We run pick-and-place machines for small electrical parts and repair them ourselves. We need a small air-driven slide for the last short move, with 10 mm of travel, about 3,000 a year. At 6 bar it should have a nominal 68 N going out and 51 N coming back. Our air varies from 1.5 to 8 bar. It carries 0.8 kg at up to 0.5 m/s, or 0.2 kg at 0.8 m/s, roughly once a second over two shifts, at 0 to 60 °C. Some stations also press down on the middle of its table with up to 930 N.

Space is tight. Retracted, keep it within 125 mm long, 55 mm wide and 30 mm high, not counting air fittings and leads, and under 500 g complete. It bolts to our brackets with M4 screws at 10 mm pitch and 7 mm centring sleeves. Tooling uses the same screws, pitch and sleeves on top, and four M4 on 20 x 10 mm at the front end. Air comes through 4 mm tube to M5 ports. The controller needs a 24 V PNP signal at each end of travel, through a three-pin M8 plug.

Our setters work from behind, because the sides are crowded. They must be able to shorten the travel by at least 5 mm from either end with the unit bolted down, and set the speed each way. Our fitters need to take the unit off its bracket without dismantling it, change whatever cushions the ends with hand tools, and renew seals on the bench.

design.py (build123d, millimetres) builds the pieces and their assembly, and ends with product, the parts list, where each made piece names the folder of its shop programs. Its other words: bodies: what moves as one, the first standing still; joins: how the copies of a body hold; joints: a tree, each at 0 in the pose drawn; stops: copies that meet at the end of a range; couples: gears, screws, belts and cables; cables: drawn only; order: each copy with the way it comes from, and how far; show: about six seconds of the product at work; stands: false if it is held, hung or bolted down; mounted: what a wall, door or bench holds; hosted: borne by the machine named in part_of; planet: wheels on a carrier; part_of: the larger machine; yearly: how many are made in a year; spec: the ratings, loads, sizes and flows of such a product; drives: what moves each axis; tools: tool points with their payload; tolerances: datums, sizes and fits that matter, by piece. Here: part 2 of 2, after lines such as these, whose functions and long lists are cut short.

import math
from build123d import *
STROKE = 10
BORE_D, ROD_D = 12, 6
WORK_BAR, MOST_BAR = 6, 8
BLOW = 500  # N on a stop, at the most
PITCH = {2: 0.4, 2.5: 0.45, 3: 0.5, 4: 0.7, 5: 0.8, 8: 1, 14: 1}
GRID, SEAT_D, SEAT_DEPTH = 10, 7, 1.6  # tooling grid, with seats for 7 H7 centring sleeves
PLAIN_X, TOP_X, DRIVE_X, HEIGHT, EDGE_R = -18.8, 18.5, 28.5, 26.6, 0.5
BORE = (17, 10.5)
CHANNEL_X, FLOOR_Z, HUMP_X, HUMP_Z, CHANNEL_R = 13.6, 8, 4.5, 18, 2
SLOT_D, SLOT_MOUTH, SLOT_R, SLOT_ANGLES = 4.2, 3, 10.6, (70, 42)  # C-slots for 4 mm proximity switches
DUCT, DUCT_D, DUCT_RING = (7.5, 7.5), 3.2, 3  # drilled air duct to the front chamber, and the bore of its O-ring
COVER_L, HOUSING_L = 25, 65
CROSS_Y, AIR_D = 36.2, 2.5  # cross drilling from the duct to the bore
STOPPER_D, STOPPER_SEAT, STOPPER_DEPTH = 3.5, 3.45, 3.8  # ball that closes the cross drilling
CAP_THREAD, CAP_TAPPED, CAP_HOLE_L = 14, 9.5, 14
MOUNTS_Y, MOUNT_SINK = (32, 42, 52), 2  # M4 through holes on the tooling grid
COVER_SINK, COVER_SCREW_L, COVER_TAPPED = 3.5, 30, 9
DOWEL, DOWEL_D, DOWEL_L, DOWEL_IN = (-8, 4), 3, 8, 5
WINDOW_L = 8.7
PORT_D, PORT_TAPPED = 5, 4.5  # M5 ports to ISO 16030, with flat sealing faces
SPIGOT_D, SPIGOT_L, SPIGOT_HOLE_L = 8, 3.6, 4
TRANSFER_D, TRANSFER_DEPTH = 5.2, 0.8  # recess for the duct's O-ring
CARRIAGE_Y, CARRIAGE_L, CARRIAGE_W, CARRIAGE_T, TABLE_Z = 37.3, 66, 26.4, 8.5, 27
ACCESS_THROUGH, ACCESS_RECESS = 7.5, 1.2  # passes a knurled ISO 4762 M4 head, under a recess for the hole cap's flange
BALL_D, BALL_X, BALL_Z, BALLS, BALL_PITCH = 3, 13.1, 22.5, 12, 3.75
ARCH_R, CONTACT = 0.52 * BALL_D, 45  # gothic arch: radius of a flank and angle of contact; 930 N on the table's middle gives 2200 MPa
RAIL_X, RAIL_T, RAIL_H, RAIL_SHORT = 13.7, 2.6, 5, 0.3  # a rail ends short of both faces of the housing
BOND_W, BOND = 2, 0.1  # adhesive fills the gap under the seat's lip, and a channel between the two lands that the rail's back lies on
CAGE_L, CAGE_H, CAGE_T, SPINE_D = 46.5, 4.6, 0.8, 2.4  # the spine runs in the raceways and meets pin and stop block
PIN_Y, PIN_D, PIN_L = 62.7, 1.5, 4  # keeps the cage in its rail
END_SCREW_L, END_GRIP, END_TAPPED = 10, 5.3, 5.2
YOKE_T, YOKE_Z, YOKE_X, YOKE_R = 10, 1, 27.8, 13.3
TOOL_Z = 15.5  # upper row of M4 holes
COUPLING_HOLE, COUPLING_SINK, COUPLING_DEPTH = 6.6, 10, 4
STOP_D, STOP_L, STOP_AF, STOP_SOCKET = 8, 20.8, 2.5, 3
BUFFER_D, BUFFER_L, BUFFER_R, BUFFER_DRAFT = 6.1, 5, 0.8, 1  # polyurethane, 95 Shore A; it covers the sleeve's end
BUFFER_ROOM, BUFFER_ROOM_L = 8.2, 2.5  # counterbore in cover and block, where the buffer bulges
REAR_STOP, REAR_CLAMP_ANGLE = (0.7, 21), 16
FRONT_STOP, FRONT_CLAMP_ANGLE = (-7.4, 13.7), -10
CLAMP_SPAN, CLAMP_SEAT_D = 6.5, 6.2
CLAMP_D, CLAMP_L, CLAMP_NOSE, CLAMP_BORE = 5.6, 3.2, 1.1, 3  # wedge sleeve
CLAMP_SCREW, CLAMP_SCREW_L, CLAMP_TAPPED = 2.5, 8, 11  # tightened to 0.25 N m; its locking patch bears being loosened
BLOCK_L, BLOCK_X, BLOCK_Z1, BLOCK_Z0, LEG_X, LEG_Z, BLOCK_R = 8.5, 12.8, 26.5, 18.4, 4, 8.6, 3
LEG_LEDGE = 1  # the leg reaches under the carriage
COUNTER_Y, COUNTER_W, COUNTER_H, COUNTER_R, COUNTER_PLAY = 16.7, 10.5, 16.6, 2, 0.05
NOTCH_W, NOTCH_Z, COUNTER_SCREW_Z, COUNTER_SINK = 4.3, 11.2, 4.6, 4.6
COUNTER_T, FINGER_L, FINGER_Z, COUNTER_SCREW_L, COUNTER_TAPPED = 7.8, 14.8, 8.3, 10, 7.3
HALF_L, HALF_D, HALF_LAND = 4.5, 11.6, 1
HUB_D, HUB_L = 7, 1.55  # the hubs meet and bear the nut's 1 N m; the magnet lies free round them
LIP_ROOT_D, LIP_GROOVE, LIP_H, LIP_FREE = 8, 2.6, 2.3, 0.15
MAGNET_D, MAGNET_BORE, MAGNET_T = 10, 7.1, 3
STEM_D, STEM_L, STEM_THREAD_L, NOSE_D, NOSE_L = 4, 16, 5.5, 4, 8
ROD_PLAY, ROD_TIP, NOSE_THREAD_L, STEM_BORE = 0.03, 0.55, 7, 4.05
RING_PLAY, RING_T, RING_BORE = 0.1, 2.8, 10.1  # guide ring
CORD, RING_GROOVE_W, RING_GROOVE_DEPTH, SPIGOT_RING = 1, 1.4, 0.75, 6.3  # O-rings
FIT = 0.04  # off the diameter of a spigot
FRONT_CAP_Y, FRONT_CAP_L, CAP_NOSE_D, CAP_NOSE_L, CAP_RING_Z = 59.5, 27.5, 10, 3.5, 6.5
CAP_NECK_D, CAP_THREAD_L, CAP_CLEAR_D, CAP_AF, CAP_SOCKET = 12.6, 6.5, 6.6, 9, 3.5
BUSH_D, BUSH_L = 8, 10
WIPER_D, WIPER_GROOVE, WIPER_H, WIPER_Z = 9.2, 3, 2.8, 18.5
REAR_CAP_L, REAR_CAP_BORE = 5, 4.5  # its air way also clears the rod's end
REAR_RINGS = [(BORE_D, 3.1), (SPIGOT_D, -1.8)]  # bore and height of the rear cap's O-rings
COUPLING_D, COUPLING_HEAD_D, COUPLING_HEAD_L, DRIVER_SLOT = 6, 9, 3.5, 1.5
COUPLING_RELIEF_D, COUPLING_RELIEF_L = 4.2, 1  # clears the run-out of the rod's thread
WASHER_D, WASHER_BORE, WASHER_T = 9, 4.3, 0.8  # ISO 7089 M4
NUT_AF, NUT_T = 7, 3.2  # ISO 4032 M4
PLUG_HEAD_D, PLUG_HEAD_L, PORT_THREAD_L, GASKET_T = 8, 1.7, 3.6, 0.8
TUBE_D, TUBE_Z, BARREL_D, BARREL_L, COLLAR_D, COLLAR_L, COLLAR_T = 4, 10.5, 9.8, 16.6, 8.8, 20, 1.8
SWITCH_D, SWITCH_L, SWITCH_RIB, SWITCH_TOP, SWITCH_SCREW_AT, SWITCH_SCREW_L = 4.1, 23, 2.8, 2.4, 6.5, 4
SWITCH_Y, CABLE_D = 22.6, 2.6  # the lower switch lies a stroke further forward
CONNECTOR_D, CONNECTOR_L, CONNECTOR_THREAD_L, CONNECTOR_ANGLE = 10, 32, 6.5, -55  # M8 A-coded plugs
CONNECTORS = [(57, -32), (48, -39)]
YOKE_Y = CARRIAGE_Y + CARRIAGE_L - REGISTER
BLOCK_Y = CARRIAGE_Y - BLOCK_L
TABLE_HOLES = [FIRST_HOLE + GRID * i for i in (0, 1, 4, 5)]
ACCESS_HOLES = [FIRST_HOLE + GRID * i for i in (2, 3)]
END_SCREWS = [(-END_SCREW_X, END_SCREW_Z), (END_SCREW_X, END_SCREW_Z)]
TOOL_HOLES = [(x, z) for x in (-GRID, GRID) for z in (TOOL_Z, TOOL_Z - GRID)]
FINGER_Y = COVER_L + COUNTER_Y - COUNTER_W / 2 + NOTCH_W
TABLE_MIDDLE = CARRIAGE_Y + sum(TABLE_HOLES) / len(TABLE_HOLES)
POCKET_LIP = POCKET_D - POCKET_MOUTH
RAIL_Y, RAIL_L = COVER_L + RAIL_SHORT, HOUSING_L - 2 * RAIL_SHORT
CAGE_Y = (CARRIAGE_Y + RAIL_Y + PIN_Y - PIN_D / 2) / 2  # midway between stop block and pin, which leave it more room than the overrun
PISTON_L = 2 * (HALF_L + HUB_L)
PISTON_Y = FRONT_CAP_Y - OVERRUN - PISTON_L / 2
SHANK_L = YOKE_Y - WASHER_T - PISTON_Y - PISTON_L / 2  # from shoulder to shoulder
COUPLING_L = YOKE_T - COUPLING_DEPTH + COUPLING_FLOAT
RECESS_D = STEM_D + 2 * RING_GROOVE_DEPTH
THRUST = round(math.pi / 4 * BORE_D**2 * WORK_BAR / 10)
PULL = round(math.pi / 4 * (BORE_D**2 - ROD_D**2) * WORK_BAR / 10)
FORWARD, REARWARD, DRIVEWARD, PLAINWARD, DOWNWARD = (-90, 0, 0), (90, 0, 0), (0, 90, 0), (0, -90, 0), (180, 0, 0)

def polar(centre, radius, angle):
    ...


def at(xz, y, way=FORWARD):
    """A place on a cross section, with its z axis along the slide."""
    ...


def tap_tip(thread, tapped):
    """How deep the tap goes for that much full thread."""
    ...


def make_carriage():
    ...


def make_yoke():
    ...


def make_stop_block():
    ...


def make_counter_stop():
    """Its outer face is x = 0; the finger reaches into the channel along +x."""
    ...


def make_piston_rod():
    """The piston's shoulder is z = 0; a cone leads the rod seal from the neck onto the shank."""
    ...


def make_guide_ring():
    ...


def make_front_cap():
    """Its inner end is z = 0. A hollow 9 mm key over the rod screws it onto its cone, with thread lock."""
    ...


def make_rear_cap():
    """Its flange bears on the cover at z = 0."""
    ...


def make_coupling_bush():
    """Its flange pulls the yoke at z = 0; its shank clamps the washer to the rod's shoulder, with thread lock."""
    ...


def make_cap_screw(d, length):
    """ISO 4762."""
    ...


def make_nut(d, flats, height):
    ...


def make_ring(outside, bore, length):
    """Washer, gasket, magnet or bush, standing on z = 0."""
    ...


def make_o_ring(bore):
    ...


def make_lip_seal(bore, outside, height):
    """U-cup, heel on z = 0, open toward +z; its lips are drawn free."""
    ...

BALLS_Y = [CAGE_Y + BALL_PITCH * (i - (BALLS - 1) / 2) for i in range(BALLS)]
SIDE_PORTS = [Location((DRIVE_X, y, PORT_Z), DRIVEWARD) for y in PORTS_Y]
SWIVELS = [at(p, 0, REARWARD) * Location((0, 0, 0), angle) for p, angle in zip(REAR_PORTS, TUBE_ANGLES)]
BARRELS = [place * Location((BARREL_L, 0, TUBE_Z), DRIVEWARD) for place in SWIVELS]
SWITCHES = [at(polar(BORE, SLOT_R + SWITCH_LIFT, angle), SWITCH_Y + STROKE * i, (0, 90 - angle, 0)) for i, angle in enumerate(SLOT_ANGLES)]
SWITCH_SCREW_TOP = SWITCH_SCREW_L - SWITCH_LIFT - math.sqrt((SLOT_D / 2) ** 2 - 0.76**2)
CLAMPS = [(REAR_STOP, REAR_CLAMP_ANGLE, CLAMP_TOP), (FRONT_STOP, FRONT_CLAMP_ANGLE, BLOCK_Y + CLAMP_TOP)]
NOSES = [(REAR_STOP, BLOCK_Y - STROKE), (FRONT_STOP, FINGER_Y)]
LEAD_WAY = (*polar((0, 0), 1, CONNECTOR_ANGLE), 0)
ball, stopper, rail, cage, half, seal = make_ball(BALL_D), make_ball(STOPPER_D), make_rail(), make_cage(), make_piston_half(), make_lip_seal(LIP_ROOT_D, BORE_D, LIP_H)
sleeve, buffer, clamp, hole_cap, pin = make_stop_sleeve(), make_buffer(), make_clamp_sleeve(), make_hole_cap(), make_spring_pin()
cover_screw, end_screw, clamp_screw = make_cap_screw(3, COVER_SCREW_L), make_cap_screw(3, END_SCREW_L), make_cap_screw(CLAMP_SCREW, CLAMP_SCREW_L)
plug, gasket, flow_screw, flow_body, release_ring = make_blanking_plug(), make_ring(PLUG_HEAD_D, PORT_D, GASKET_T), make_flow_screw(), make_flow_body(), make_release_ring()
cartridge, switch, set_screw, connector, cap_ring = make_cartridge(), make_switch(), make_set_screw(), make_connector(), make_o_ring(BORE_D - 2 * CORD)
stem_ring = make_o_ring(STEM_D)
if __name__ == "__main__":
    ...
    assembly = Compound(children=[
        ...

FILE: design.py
        *[Location((side * BALL_X, CAGE_Y, BALL_Z), DRIVEWARD) * cage for side in (-1, 1)],  # Ball cage
        *[Location((side * BALL_X, y, BALL_Z)) * ball for side in (-1, 1) for y in BALLS_Y],  # Guide ball
        Location((0, CARRIAGE_Y, 0)) * make_carriage(),  # Carriage-1
        *[Location((0, CARRIAGE_Y + y, TABLE_Z - ACCESS_RECESS)) * hole_cap for y in ACCESS_HOLES],  # Hole cap
        Location((0, YOKE_Y, 0)) * make_yoke(),  # Yoke-1
        Location((0, BLOCK_Y, 0)) * make_stop_block(),  # Stop block-1
        *[at(p, CARRIAGE_Y - END_GRIP, REARWARD) * end_screw for p in END_SCREWS],  # Carriage screw, thread lock
        *[at(p, CARRIAGE_Y + CARRIAGE_L + END_GRIP) * end_screw for p in END_SCREWS],  # Carriage screw, thread lock
        Location((PLAIN_X, COVER_L + COUNTER_Y, 0)) * make_counter_stop(),  # Counter stop-1
        Location((PLAIN_X + COUNTER_SINK, COVER_L + COUNTER_Y, COUNTER_SCREW_Z), PLAINWARD) * make_cap_screw(4, COUNTER_SCREW_L),  # Counter stop screw, thread lock-1
        *[at(p, y - BUFFER_L - STOP_L) * sleeve for p, y in NOSES],  # Stop sleeve
        *[at(p, y - BUFFER_L) * buffer for p, y in NOSES],  # Buffer
        *[at(polar(p, CLAMP_SPAN, angle), y, (90, 0, angle)) * clamp for p, angle, y in CLAMPS],  # Clamp sleeve
        *[at(polar(p, CLAMP_SPAN, angle), y, REARWARD) * clamp_screw for p, angle, y in CLAMPS],  # Clamp screw, thread lock
        at(BORE, PISTON_Y + PISTON_L / 2) * make_piston_rod(),  # Piston rod-1
        *[at(BORE, PISTON_Y, way) * half for way in (FORWARD, REARWARD)],  # Piston half
        *[at(BORE, PISTON_Y + side * (HUB_L + HALF_LAND), way) * seal for side, way in ((1, FORWARD), (-1, REARWARD))],  # Piston seal
        *[at(BORE, PISTON_Y + side * (RING_GROOVE_W - CORD / 2)) * stem_ring for side in (1, -1)],  # Piston O-ring
        at(BORE, PISTON_Y - MAGNET_T / 2) * make_ring(MAGNET_D, MAGNET_BORE, MAGNET_T),  # Ring magnet-1
        at(BORE, PISTON_Y) * make_guide_ring(),  # Guide ring-1
        at(BORE, PISTON_Y - PISTON_L / 2, REARWARD) * make_nut(STEM_D, NUT_AF, NUT_T),  # Piston nut, thread lock-1
        at(BORE, FRONT_CAP_Y) * make_front_cap(),  # Front cap-1
        at(BORE, FRONT_CAP_Y) * make_ring(BUSH_D, ROD_D, BUSH_L),  # Rod bush-1
        at(BORE, FRONT_CAP_Y + WIPER_Z + WIPER_GROOVE, REARWARD) * make_lip_seal(ROD_D, WIPER_D, WIPER_H),  # Rod seal-1
        at(BORE, FRONT_CAP_Y + CAP_RING_Z) * cap_ring,  # Cap O-ring-1
        at(BORE, COVER_L) * make_rear_cap(),  # Rear cap-1
        at(BORE, COVER_L + REAR_RINGS[0][1]) * cap_ring,  # Cap O-ring-2
        at(BORE, COVER_L + REAR_RINGS[1][1]) * make_o_ring(SPIGOT_RING),  # Spigot O-ring-1
        at(DUCT, COVER_L - TRANSFER_DEPTH / 2) * make_o_ring(DUCT_RING),  # Duct O-ring-1
        at(BORE, YOKE_Y + COUPLING_L) * make_coupling_bush(),  # Coupling bush-1
        at(BORE, YOKE_Y, REARWARD) * make_ring(WASHER_D, WASHER_BORE, WASHER_T),  # Coupling washer-1
        *[place * Location((0, 0, GASKET_T)) * plug for place in SIDE_PORTS],  # Blanking plug
        *[place * gasket for place in SIDE_PORTS],  # Port gasket
        *[place * gasket for place in SWIVELS],  # Port gasket
        *[place * flow_screw for place in SWIVELS],  # Flow control screw
        *[place * flow_body for place in SWIVELS],  # Flow control body
        *[place * cartridge for place in BARRELS],  # Flow control cartridge
        *[place * release_ring for place in BARRELS],  # Release ring
        *[place * switch for place in SWITCHES],  # Proximity switch
        *[place * Location((0, SWITCH_SCREW_AT, SWITCH_SCREW_TOP)) * set_screw for place in SWITCHES],  # Switch screw
        *[Location((*p, CONNECTOR_D / 2), CONNECTOR_ANGLE) * Location((0, 0, 0), DRIVEWARD) * connector for p in CONNECTORS],  # Switch plug
    ])


def copies(name, first, last):
    return [f"{name}-{i}" for i in range(first, last + 1)]


def thread(d, start, end, male=False):
    return {"male": male, "d": d, "pitch": PITCH[d], "from": list(start), "to": list(end)}


def put(names, way, travel):
    return {"put": names, "from": way, "travel": travel}


def snap_in(names, side):
    """Balls go into their pockets through the middle of the mouth, which lies off the lip."""
    return {"put": names, "path": [[side * CAGE_T, side * round(POCKET_LIP / 2, 3), 0], [side * 10, 0, 0]]}


def fit(point, size, **more):
    return {"at": [round(v, 3) for v in point], "size": size, **more}


def face(point, place, **more):
    return {"at": [round(v, 3) for v in point], "place": place, **more}


def drawing(datums, *features):
    return {"general": "ISO 2768-mK", **({"datums": datums} if datums else {}), "features": list(features)}


FLANK = polar((0, 0), BALL_D / 2, CONTACT)  # where a ball touches its raceway
FRONT, REAR, DRIVE, PLAIN, TOP = [0, 1, 0], [0, -1, 0], [1, 0, 0], [-1, 0, 0], [0, 0, 1]
FLOW_CONTROL = "one-way flow control valve M5, exhaust throttled, push-in elbow for 4 mm tube, 10 bar"
SILVER, STOP_STEEL = "#cfd0ce anodised aluminium", "#857b73 steel"
ROLLING = [(1 + i + BALLS * row, side, y) for row, side in enumerate((-1, 1)) for i, y in enumerate(BALLS_Y)]
BALL_SPIN = math.degrees(1 / (BALL_D * math.cos(math.radians(CONTACT))))  # for a millimetre of stroke, of which a ball rolls half
MOUTHS = [list((place * Location((COLLAR_L - 1, 0, TUBE_Z))).position) for place in SWIVELS]

product = {
    "name": "Pneumatic mini slide actuator, 12 mm bore, 10 mm stroke",
    "yearly": 3000,
    "pieces": {
        "Housing": {"folder": "housing", "material": "aluminium 6063-T6", "finish": SILVER, "threads": [thread(CAP_THREAD, (BORE[0], HOUSING_L, BORE[1]), (BORE[0], HOUSING_L - tap_tip(CAP_THREAD, CAP_TAPPED), BORE[1]))]},
        "Rear cover": {"folder": "rear_cover", "material": "aluminium 6063-T6", "finish": SILVER, "threads": [thread(STOP_D, (REAR_STOP[0], 0, REAR_STOP[1]), (REAR_STOP[0], COVER_L - WINDOW_L - BUFFER_ROOM_L, REAR_STOP[1]))]},
        "Yoke": {"folder": "yoke", "material": "aluminium 6061-T6", "finish": SILVER},
        "Carriage": {"folder": "carriage", "material": "stainless steel 420", "finish": "#9c9a90 stainless steel"},
        "Guide rail": {"folder": "guide_rail", "material": "stainless steel 420", "finish": "stainless steel"},
        "Ball cage": {"folder": "ball_cage", "material": "acetal (POM)", "finish": "black plastic"},
        "Hole cap": {"folder": "hole_cap", "material": "acetal (POM)", "finish": "black plastic"},
        "Stop block": {"folder": "stop_block", "material": "alloy steel 42CrMo4", "finish": STOP_STEEL, "threads": [thread(STOP_D, (FRONT_STOP[0], 0, FRONT_STOP[1]), (FRONT_STOP[0], BLOCK_L + LEG_LEDGE - BUFFER_ROOM_L, FRONT_STOP[1]))]},
        "Counter stop": {"folder": "counter_stop", "material": "alloy steel 42CrMo4", "finish": STOP_STEEL},
        "Stop sleeve": {"folder": "stop_sleeve", "material": "stainless steel 303", "finish": "#9d968c stainless steel", "threads": [thread(STOP_D, (0, 0, 0), (0, 0, STOP_L), True)]},
        "Buffer": {"folder": "buffer", "material": "TPU", "finish": "black rubber"},
        "Clamp sleeve": {"folder": "clamp_sleeve", "material": "free-cutting steel 11SMnPb30", "finish": "nickel"},
        "Piston rod": {"folder": "piston_rod", "material": "stainless steel 303", "finish": "stainless steel",
                       "threads": [thread(STEM_D, (0, 0, -STEM_L), (0, 0, STEM_THREAD_L - STEM_L), True), thread(NOSE_D, (0, 0, SHANK_L + NOSE_L - NOSE_THREAD_L), (0, 0, SHANK_L + NOSE_L), True)]},
        "Piston half": {"folder": "piston_half", "material": "aluminium 6061-T6", "finish": "aluminium"},
        "Guide ring": {"folder": "guide_ring", "material": "acetal (POM)", "finish": "white plastic"},
        "Front cap": {"folder": "front_cap", "material": "aluminium 6061-T6", "finish": "aluminium", "threads": [thread(CAP_THREAD, (0, 0, FRONT_CAP_L - CAP_THREAD_L), (0, 0, FRONT_CAP_L), True)]},
        "Rear cap": {"folder": "rear_cap", "material": "aluminium 6061-T6", "finish": "aluminium"},
        "Coupling bush": {"folder": "coupling_bush", "material": "free-cutting steel 11SMnPb30", "finish": "zinc steel", "threads": [thread(NOSE_D, (0, 0, COUPLING_RELIEF_L - COUPLING_L), (0, 0, COUPLING_HEAD_L))]},
        "Cover screw": {"bought": f"ISO4762 M3x{COVER_SCREW_L}", "finish": "zinc steel"},
        "Carriage screw, thread lock": {"bought": f"ISO4762 M3x{END_SCREW_L}", "finish": "zinc steel"},
        "Counter stop screw, thread lock": {"bought": f"ISO4762 M4x{COUNTER_SCREW_L}", "finish": "zinc steel"},
        "Clamp screw, thread lock": {"bought": f"ISO4762 M{CLAMP_SCREW}x{CLAMP_SCREW_L}", "finish": "zinc steel"},
        "Switch screw": {"bought": f"ISO4026 M2x{SWITCH_SCREW_L}", "finish": "stainless steel"},
        "Piston nut, thread lock": {"bought": "ISO4032 M4"},
        "Coupling washer": {"bought": "ISO7089 M4"},
        "Dowel": {"bought": f"ISO2338 {DOWEL_D}x{DOWEL_L}"},
        # Balls come in steps of 2 microns, to 12 either way; the size that is picked preloads the guide by 5 microns. They are drawn at their nominal size
        "Guide ball": {"bought": f"BALL {BALL_D}"},
        "Sealing ball": {"bought": f"BALL {STOPPER_D}"},
        "Cage pin": {"bought": f"slotted spring pin ISO 8752 {PIN_D} x {PIN_L}", "material": "spring steel", "finish": "blackened steel", "grams": 0.04},
        "Cap O-ring": {"bought": "ORING 10x1", "material": "rubber NBR"},
        "Spigot O-ring": {"bought": f"ORING {SPIGOT_RING}x{CORD}", "material": "rubber NBR"},
        "Piston O-ring": {"bought": "ORING 4x1", "material": "rubber NBR"},
        "Duct O-ring": {"bought": "ORING 3x1", "material": "rubber NBR"},
        "Piston seal": {"bought": "pneumatic piston lip seal 12 x 8 x 2.3, HNBR u-cup, 10 bar", "material": "rubber HNBR", "finish": "green rubber", "grams": 0.15},
        "Rod seal": {"bought": "pneumatic rod seal and wiper 6 x 9.2 x 2.8, HNBR, 10 bar", "material": "rubber HNBR", "finish": "green rubber", "grams": 0.11},
        "Rod bush": {"bought": "wrapped composite bush 6 x 8 x 10", "material": "mild steel strip with sintered bronze and PTFE lining", "finish": "tin-plated steel", "grams": 1.65},
        # About 7 mT at the switch that it lies under and 1.2 mT at the other; they switch at 2.8
        "Ring magnet": {"bought": "piston ring magnet 10 x 7.1 x 3, magnetised along, plastic-bonded neodymium, 0.65 T", "material": "bonded neodymium magnet", "finish": "black plastic", "grams": 0.7},
        "Port gasket": {"bought": "hard sealing ring for M5, 5 x 8 x 0.8, polyamide, tightened to 1 N m", "material": "PA6", "finish": "black plastic", "grams": 0.03},
        "Blanking plug": {"bought": "blanking plug M5, hexagon socket 2.5", "material": "steel", "finish": "zinc steel", "grams": 1.2, "threads": [thread(PORT_D, (0, 0, -GASKET_T), (0, 0, -GASKET_T - PORT_THREAD_L), True)]},
        "Flow control screw": {"bought": FLOW_CONTROL, "material": "brass", "finish": "nickel", "grams": 5.5, "threads": [thread(PORT_D, (0, 0, 0), (0, 0, -PORT_THREAD_L), True)]},
        "Flow control body": {"bought": FLOW_CONTROL, "material": "zinc", "finish": "#8f918a zinc", "grams": 7},
        "Flow control cartridge": {"bought": FLOW_CONTROL, "material": "brass", "finish": "chrome", "grams": 0.7},
        "Release ring": {"bought": FLOW_CONTROL, "material": "acetal (POM)", "finish": "#0a6cb4 plastic", "grams": 0.2},
        "Proximity switch": {"bought": "magnetoresistive proximity sensor for 4 mm C-slot, 2.8 mT, PNP, 24 V 100 mA, three-wire lead", "material": "PA6", "finish": "#38393b plastic", "grams": 1.5,
                             "threads": [thread(2, (0, SWITCH_SCREW_AT, SWITCH_TOP), (0, SWITCH_SCREW_AT, -1.8))]},
        # Each plug is moulded on its switch's lead and screws into a socket of the host; its turning ring is drawn as one with it
        "Switch plug": {"bought": "moulded cable plug M8 A, 3 pins, 60 V, 3 A", "material": "PA6", "finish": "dark grey plastic", "grams": 4, "hosted": True,
                        "threads": [thread(8, (0, 0, CONNECTOR_L - CONNECTOR_THREAD_L), (0, 0, CONNECTOR_L), True)]},
    },
    "bodies": {
        "frame": ["Housing-1"],
        "slide": ["Carriage-1", *copies("Hole cap", 1, 2), "Yoke-1", "Stop block-1", *copies("Carriage screw, thread lock", 1, 4), "Stop sleeve-2", "Buffer-2", "Clamp sleeve-2", "Clamp screw, thread lock-2",
                  "Piston rod-1", *copies("Piston half", 1, 2), *copies("Piston seal", 1, 2), *copies("Piston O-ring", 1, 2), "Ring magnet-1", "Guide ring-1", "Piston nut, thread lock-1",
                  "Coupling bush-1", "Coupling washer-1"],
        "cages": copies("Ball cage", 1, 2),
        **{f"ball {n}": [f"Guide ball-{n}"] for n, _, _ in ROLLING},
    },
    "joins": [
        *[[f"Guide rail-{i}", "Housing-1", "glue"] for i in (1, 2)],  # the seats locate them and bear the loads; toughened acrylic keeps them there
        *[[f"Cage pin-{i}", f"Guide rail-{i}", "press"] for i in (1, 2)],
        *[[f"Buffer-{i}", f"Stop sleeve-{i}", "press"] for i in (1, 2)],
        *[[f"Hole cap-{i}", "Carriage-1", "press"] for i in (1, 2)],
        *[[f"Flow control cartridge-{i}", f"Flow control body-{i}", "press"] for i in (1, 2)],
        ["Sealing ball-1", "Housing-1", "press"],
        ["Dowel-1", "Housing-1", "press"],
        ["Rod bush-1", "Front cap-1", "press"],
    ],
    "joints": [
        {"name": "slide", "type": "slide", "on": "frame", "moves": "slide", "at": [0, CAGE_Y, BALL_Z], "axis": FRONT, "range": [-STROKE, 0]},
        {"name": "cages", "type": "slide", "on": "frame", "moves": "cages", "at": [0, CAGE_Y, BALL_Z], "axis": FRONT, "range": [-STROKE / 2, 0]},
        *[{"name": f"ball {n}", "type": "hinge", "on": "cages", "moves": f"ball {n}", "at": [side * BALL_X, y, BALL_Z], "axis": [0, 0, -side]} for n, side, y in ROLLING],
    ],
    # The balls roll between rail and carriage, and carry their cages along at half the stroke
    "couples": [
        {"follows": "cages", "drive": "slide", "ratio": 0.5, "between": ["Guide ball-1", "Guide rail-1"], "friction": True, "planet": True},
        *[{"follows": f"ball {n}", "drive": "slide", "ratio": BALL_SPIN, "between": [f"Guide ball-{n}", "Carriage-1"], "friction": True, "planet": True} for n, _, _ in ROLLING],
    ],
    # The range ends where the buffers touch. Either stop screws in to shorten it: the rear one by 5.5, the front one down to nothing
    "stops": [
        {"joint": "slide", "at": 0, "between": ["Buffer-2", "Counter stop-1"]},
        {"joint": "slide", "at": -STROKE, "between": ["Stop block-1", "Buffer-1"]},
    ],
    # Out 68 N, back 51 N at 6 bar. The buffers allow the top speed with 0.2 kg, and the full payload at 0.5 m/s
    "drives": [{"joint": "slide", "by": ["Housing-1", "Piston half-1"], "rated": THRUST, "peak": round(THRUST * MOST_BAR / WORK_BAR), "speed": 800, "brake": False}],
    "tools": [{"on": "Yoke-1", "at": [0, YOKE_Y + YOKE_T, TOOL_Z - GRID / 2], "payload_kg": 0.8}],
    # Air: 1.5 to 8 bar from the host's 5/2 valve. Flow control 1 feeds the rear chamber (out), flow control 2 the duct and the front chamber (in).
    # Supply: 24 V DC, 0.2 A, from the host's controller through the M8 plugs (pin 1 plus, pin 3 minus, pin 4 signal).
    # Proximity switch-1 reports "in" through Switch plug-1, Proximity switch-2 "out" through Switch plug-2; each has a three-core lead.
    # The host fuses the 24 V and guards the gaps behind yoke and stop block; its emergency stop vents the air. There is no motor, brake or board.
    "cables": [
        {"d": CABLE_D, "finish": "#85888b plastic", "through": [["frame", list(SWITCHES[0].position), REAR], ["frame", [24.8, 11.6, 21.2], [0.34, -0.94, 0]], ["frame", [31, -5.4, 19.6], [0.42, -0.9, -0.12]],
                                                               ["frame", [37.5, -15.5, 17], [0.6, -0.75, -0.28]], ["frame", [*CONNECTORS[0], CONNECTOR_D / 2], list(LEAD_WAY)]]},
        {"d": CABLE_D, "finish": "#85888b plastic", "through": [["frame", list(SWITCHES[1].position), REAR], ["frame", [SWITCHES[1].position.X, 22, SWITCHES[1].position.Z], REAR], ["frame", [25.3, 10, 17], [0.2, -0.98, -0.03]],
                                                               ["frame", [32, -5.6, 16.4], [0.55, -0.82, -0.1]], ["frame", [39, -16, 13.2], [0.4, -0.85, -0.35]], ["frame", [*CONNECTORS[1], CONNECTOR_D / 2], list(LEAD_WAY)]]},
    ],
    "order": [
        {"put": ["Housing-1"]},
        put(["Sealing ball-1"], DRIVE, 10), put(["Dowel-1"], REAR, 12),
        # Each rail is lowered into the channel and pushed sideways to the back of its seat; a spreader holds both on floors and lands until the adhesive has set
        {"group": "plain rail", "steps": [{"put": ["Guide rail-1"]}, put(["Cage pin-1"], PLAIN, 8)]}, {"put": ["@plain rail"], "path": [[5, 0, 0], [0, 0, 12]]},
        {"group": "drive rail", "steps": [{"put": ["Guide rail-2"]}, put(["Cage pin-2"], DRIVE, 8)]}, {"put": ["@drive rail"], "path": [[-5, 0, 0], [0, 0, 12]]},
        # The loaded cages are laid half into the rails, 39 behind their places. The carriage's nose comes up between them, and its last 78 of travel roll them home
        {"group": "plain cage", "steps": [{"put": ["Ball cage-1"]}, snap_in(copies("Guide ball", 1, BALLS), -1)]}, put(["@plain cage"], REAR, 65),
        {"group": "drive cage", "steps": [{"put": ["Ball cage-2"]}, snap_in(copies("Guide ball", BALLS + 1, 2 * BALLS), 1)]}, put(["@drive cage"], REAR, 65),
        put(["Carriage-1"], REAR, 85),
        put(["Counter stop-1"], PLAIN, 20), put(["Counter stop screw, thread lock-1"], PLAIN, 20),
        put(["Stop block-1"], REAR, 20), put(copies("Carriage screw, thread lock", 1, 2), REAR, 20),
        {"group": "front stop", "steps": [{"put": ["Stop sleeve-2"]}, put(["Buffer-2"], FRONT, 10)]}, put(["@front stop"], REAR, 25),
        put(["Clamp sleeve-2"], REAR, 15), put(["Clamp screw, thread lock-2"], REAR, 20),
        {"group": "front half", "steps": [{"put": ["Piston half-1"]}, put(["Piston seal-1"], FRONT, 8)]},
        {"group": "rear half", "steps": [{"put": ["Piston half-2"]}, put(["Piston seal-2"], REAR, 8)]},
        {"group": "piston", "steps": [{"put": ["Piston rod-1"]}, put(["@front half"], REAR, 20), put(["Piston O-ring-1"], REAR, 15), put(["Piston O-ring-2"], REAR, 15),
                                      put(["Ring magnet-1"], REAR, 15), put(["Guide ring-1"], REAR, 15), put(["@rear half"], REAR, 12), put(["Piston nut, thread lock-1"], REAR, 8)]},
        put(["@piston"], REAR, 90),  # from the rear, so that its lips pass no cross hole
        {"group": "front cap", "steps": [{"put": ["Front cap-1"]}, put(["Rod bush-1"], REAR, 15), put(["Rod seal-1"], FRONT, 15), put(["Cap O-ring-1"], REAR, 12)]},
        put(["@front cap"], FRONT, 55),
        {"group": "rear cap", "steps": [{"put": ["Rear cap-1"]}, put(["Cap O-ring-2"], FRONT, 8), put(["Spigot O-ring-1"], REAR, 8)]}, put(["@rear cap"], REAR, 15),
        {"group": "cover", "steps": [{"put": ["Rear cover-1"]}, put(["Duct O-ring-1"], FRONT, 8)]}, put(["@cover"], REAR, 20),
        put(copies("Cover screw", 1, 3), REAR, 40),
        {"group": "rear stop", "steps": [{"put": ["Stop sleeve-1"]}, put(["Buffer-1"], FRONT, 10)]}, put(["@rear stop"], REAR, 25),
        put(["Clamp sleeve-1"], REAR, 15), put(["Clamp screw, thread lock-1"], REAR, 20),
        put(copies("Port gasket", 1, 2), DRIVE, 12), put(copies("Blanking plug", 1, 2), DRIVE, 15),
        put(["Coupling washer-1"], FRONT, 15), put(["Yoke-1"], FRONT, 15),
        put(copies("Carriage screw, thread lock", 3, 4), FRONT, 20), put(["Coupling bush-1"], FRONT, 15),
        put(copies("Hole cap", 1, 2), TOP, 10),
        put(copies("Proximity switch", 1, 2), REAR, 60),  # they come with their screws, leads and plugs
        *[put([f"Switch screw-{i + 1}"], [math.cos(math.radians(angle)), 0, math.sin(math.radians(angle))], 10) for i, angle in enumerate(SLOT_ANGLES)],
        put(copies("Port gasket", 3, 4), REAR, 10),
        *[put([f"Flow control screw-{i}", f"Flow control body-{i}", f"Flow control cartridge-{i}", f"Release ring-{i}"], REAR, 25) for i in (1, 2)],
        put(copies("Switch plug", 1, 2), TOP, 15),
    ],
    "show": [
        {"move": {"slide": -STROKE}, "seconds": 1.2}, {"move": {"slide": 0}, "seconds": 1.2},
        {"move": {"slide": -STROKE}, "seconds": 0.8}, {"move": {"slide": 0}, "seconds": 0.8},
        {"move": {"slide": -STROKE}, "seconds": 0.8}, {"move": {"slide": 0}, "seconds": 0.8},
    ],
    # Sizes hold after coating. An O-ring of 1 +-0.08 is then squeezed by 14 to 31% in every groove
    "tolerances": {
        "Housing": drawing([[-GRID, MOUNTS_Y[1], 0], [BORE[0], COVER_L, BORE[1] - BORE_D / 2], [-GRID, 0, FLOOR_Z - 1]],
                           fit((BORE[0], COVER_L, BORE[1] - BORE_D / 2), "H9", ra=0.2),
                           *[face((side * (RAIL_X + RAIL_T), HOUSING_L / 2, BALL_Z - BOND_W), 0.012) for side in (-1, 1)],
                           *[face((side * (RAIL_X + RAIL_T / 2), HOUSING_L / 2, z), place) for side in (-1, 1) for z, place in ((BALL_Z - RAIL_H / 2, 0.012), (BALL_Z + RAIL_H / 2 + BOND, 0.03))],
                           *[fit((SEAT_D / 2, y, SEAT_DEPTH / 2), "H7", position=0.04) for y in MOUNTS_Y],
                           fit((DOWEL[0], DOWEL_IN / 2, DOWEL[1] - DOWEL_D / 2), [-0.012, 0], position=0.1),
                           fit((DRIVE_X - STOPPER_DEPTH / 2, CROSS_Y, DUCT[1] - STOPPER_SEAT / 2), [-0.02, 0], ra=0.8)),
        "Rear cover": drawing([[-GRID, COVER_L, FLOOR_Z - 1], [BORE[0], COVER_L - SPIGOT_HOLE_L / 2, BORE[1] - SPIGOT_D / 2]],
                              fit((BORE[0], COVER_L - SPIGOT_HOLE_L / 2, BORE[1] - SPIGOT_D / 2), "H8", ra=0.8),
                              face((DUCT[0] + (DUCT_D + TRANSFER_D) / 4, COVER_L - TRANSFER_DEPTH, DUCT[1]), 0.03, ra=0.8)),
        "Carriage": drawing([[GRID, CARRIAGE_L / 2, TABLE_Z]],
                            *[fit((side * (BALL_X - FLANK[0]), CARRIAGE_L / 2, BALL_Z - FLANK[1]), "js6", position=0.006, ra=0.2) for side in (-1, 1)],
                            *[fit((SEAT_D / 2, y, TABLE_Z - SEAT_DEPTH / 2), "H7", position=0.04) for y in TABLE_HOLES],
                            *[fit((ACCESS_THROUGH / 2, y, TABLE_Z - CARRIAGE_T / 2), "H8") for y in ACCESS_HOLES]),

        "Guide rail": drawing([[RAIL_X + RAIL_T - BALL_X, RAIL_L / 2, 0], [RAIL_X + RAIL_T / 2 - BALL_X, RAIL_L / 2, -RAIL_H / 2]],
                              face((RAIL_X + RAIL_T / 2 - BALL_X, RAIL_L / 2, RAIL_H / 2), 0.004),
                              fit((FLANK[0], RAIL_L / 2, -FLANK[1]), "js6", position=0.006, ra=0.2)),
        "Yoke": drawing([[0, YOKE_T, TOOL_Z]], *[fit((x + SEAT_D / 2, YOKE_T - SEAT_DEPTH / 2, z), "H7", position=0.04) for x, z in TOOL_HOLES[:2]],
                        face((BORE[0], 0, BORE[1] + COUPLING_SINK / 2), 0.02), face((BORE[0], YOKE_T - COUPLING_DEPTH, BORE[1] + (COUPLING_HOLE + COUPLING_SINK) / 4), 0.02)),
        "Coupling bush": drawing([[(COUPLING_D + COUPLING_HEAD_D) / 4, 0, 0]], face(((COUPLING_D + COUPLING_RELIEF_D) / 4, 0, -COUPLING_L), 0.02)),
        "Piston rod": drawing([], fit(((ROD_D - ROD_PLAY) / 2, 0, SHANK_L / 2), "js7", ra=0.2), fit((STEM_D / 2, 0, -HALF_L), "h8", ra=0.8)),
        "Piston half": drawing([[(HUB_D + RECESS_D) / 4, 0, 0]], fit((STEM_BORE / 2, 0, HALF_L), "H8"), fit((RECESS_D / 2, 0, RING_GROOVE_W / 2), "H9", ra=0.8), fit((HUB_D / 2, 0, HUB_L / 2), "h9"),
                               face((MAGNET_D / 2, 0, HUB_L), 0.02), fit((LIP_ROOT_D / 2, 0, HUB_L + HALF_LAND + LIP_GROOVE / 2), "h9", ra=0.8)),
        "Guide ring": drawing([], fit(((BORE_D - RING_PLAY) / 2, 0, 0), "js9"), fit((RING_BORE / 2, 0, 0), "H10")),
        "Front cap": drawing([], fit(((BORE_D - FIT) / 2, 0, CAP_RING_Z + 2 * RING_GROOVE_W), "js8"), fit((BORE_D / 2 - RING_GROOVE_DEPTH, 0, CAP_RING_Z), "h9", ra=0.8),
                             fit((BUSH_D / 2, 0, BUSH_L / 2), "H7", position=0.02), fit((WIPER_D / 2, 0, WIPER_Z + WIPER_GROOVE / 2), "H10", ra=0.8)),
        "Rear cap": drawing([], *[fit(((d - FIT) / 2, 0, z + math.copysign(CORD, -z)), "js8") for d, z in REAR_RINGS], *[fit((d / 2 - RING_GROOVE_DEPTH, 0, z), "h9", ra=0.8) for d, z in REAR_RINGS]),
        "Clamp sleeve": drawing([], fit((CLAMP_D / 2, 0, -CLAMP_NOSE), "js9")),
    },
    "stands": False,
    "mounted": ["Housing-1"],
    "part_of": "pick-and-place machine",
    "spec": {
        "grams": 425,
        "volts": 24,
        "celsius": [0, 60],
        "work": [{"drive": "slide", "by": "fluid", "out": "slide", "travel": STROKE, "newtons": PULL, "rated": THRUST}],
        "loads": [{"in": "Housing-1", "bar": MOST_BAR}, {"on": "Carriage-1", "newtons": 930, "way": [0, 0, -1], "at": [0, TABLE_MIDDLE, TABLE_Z]},
                  {"on": "Counter stop-1", "newtons": BLOW, "way": FRONT, "at": [FRONT_STOP[0], FINGER_Y, FRONT_STOP[1]]}],
        "mates": [["Rear cover-1", "M5"], ["Carriage-1", "M4"], ["Yoke-1", "M4"]],
        "flows": [
            {"of": "air", "bar": MOST_BAR, "in": MOUTHS[0], "out": [BORE[0], COVER_L + REAR_CAP_L + 1, BORE[1]], "bore": 1.5},
            {"of": "air", "bar": MOST_BAR, "in": MOUTHS[1], "out": [BORE[0], FRONT_CAP_Y - 1, BORE[1] + 4.5], "bore": 1.5},
        ],
    },
}
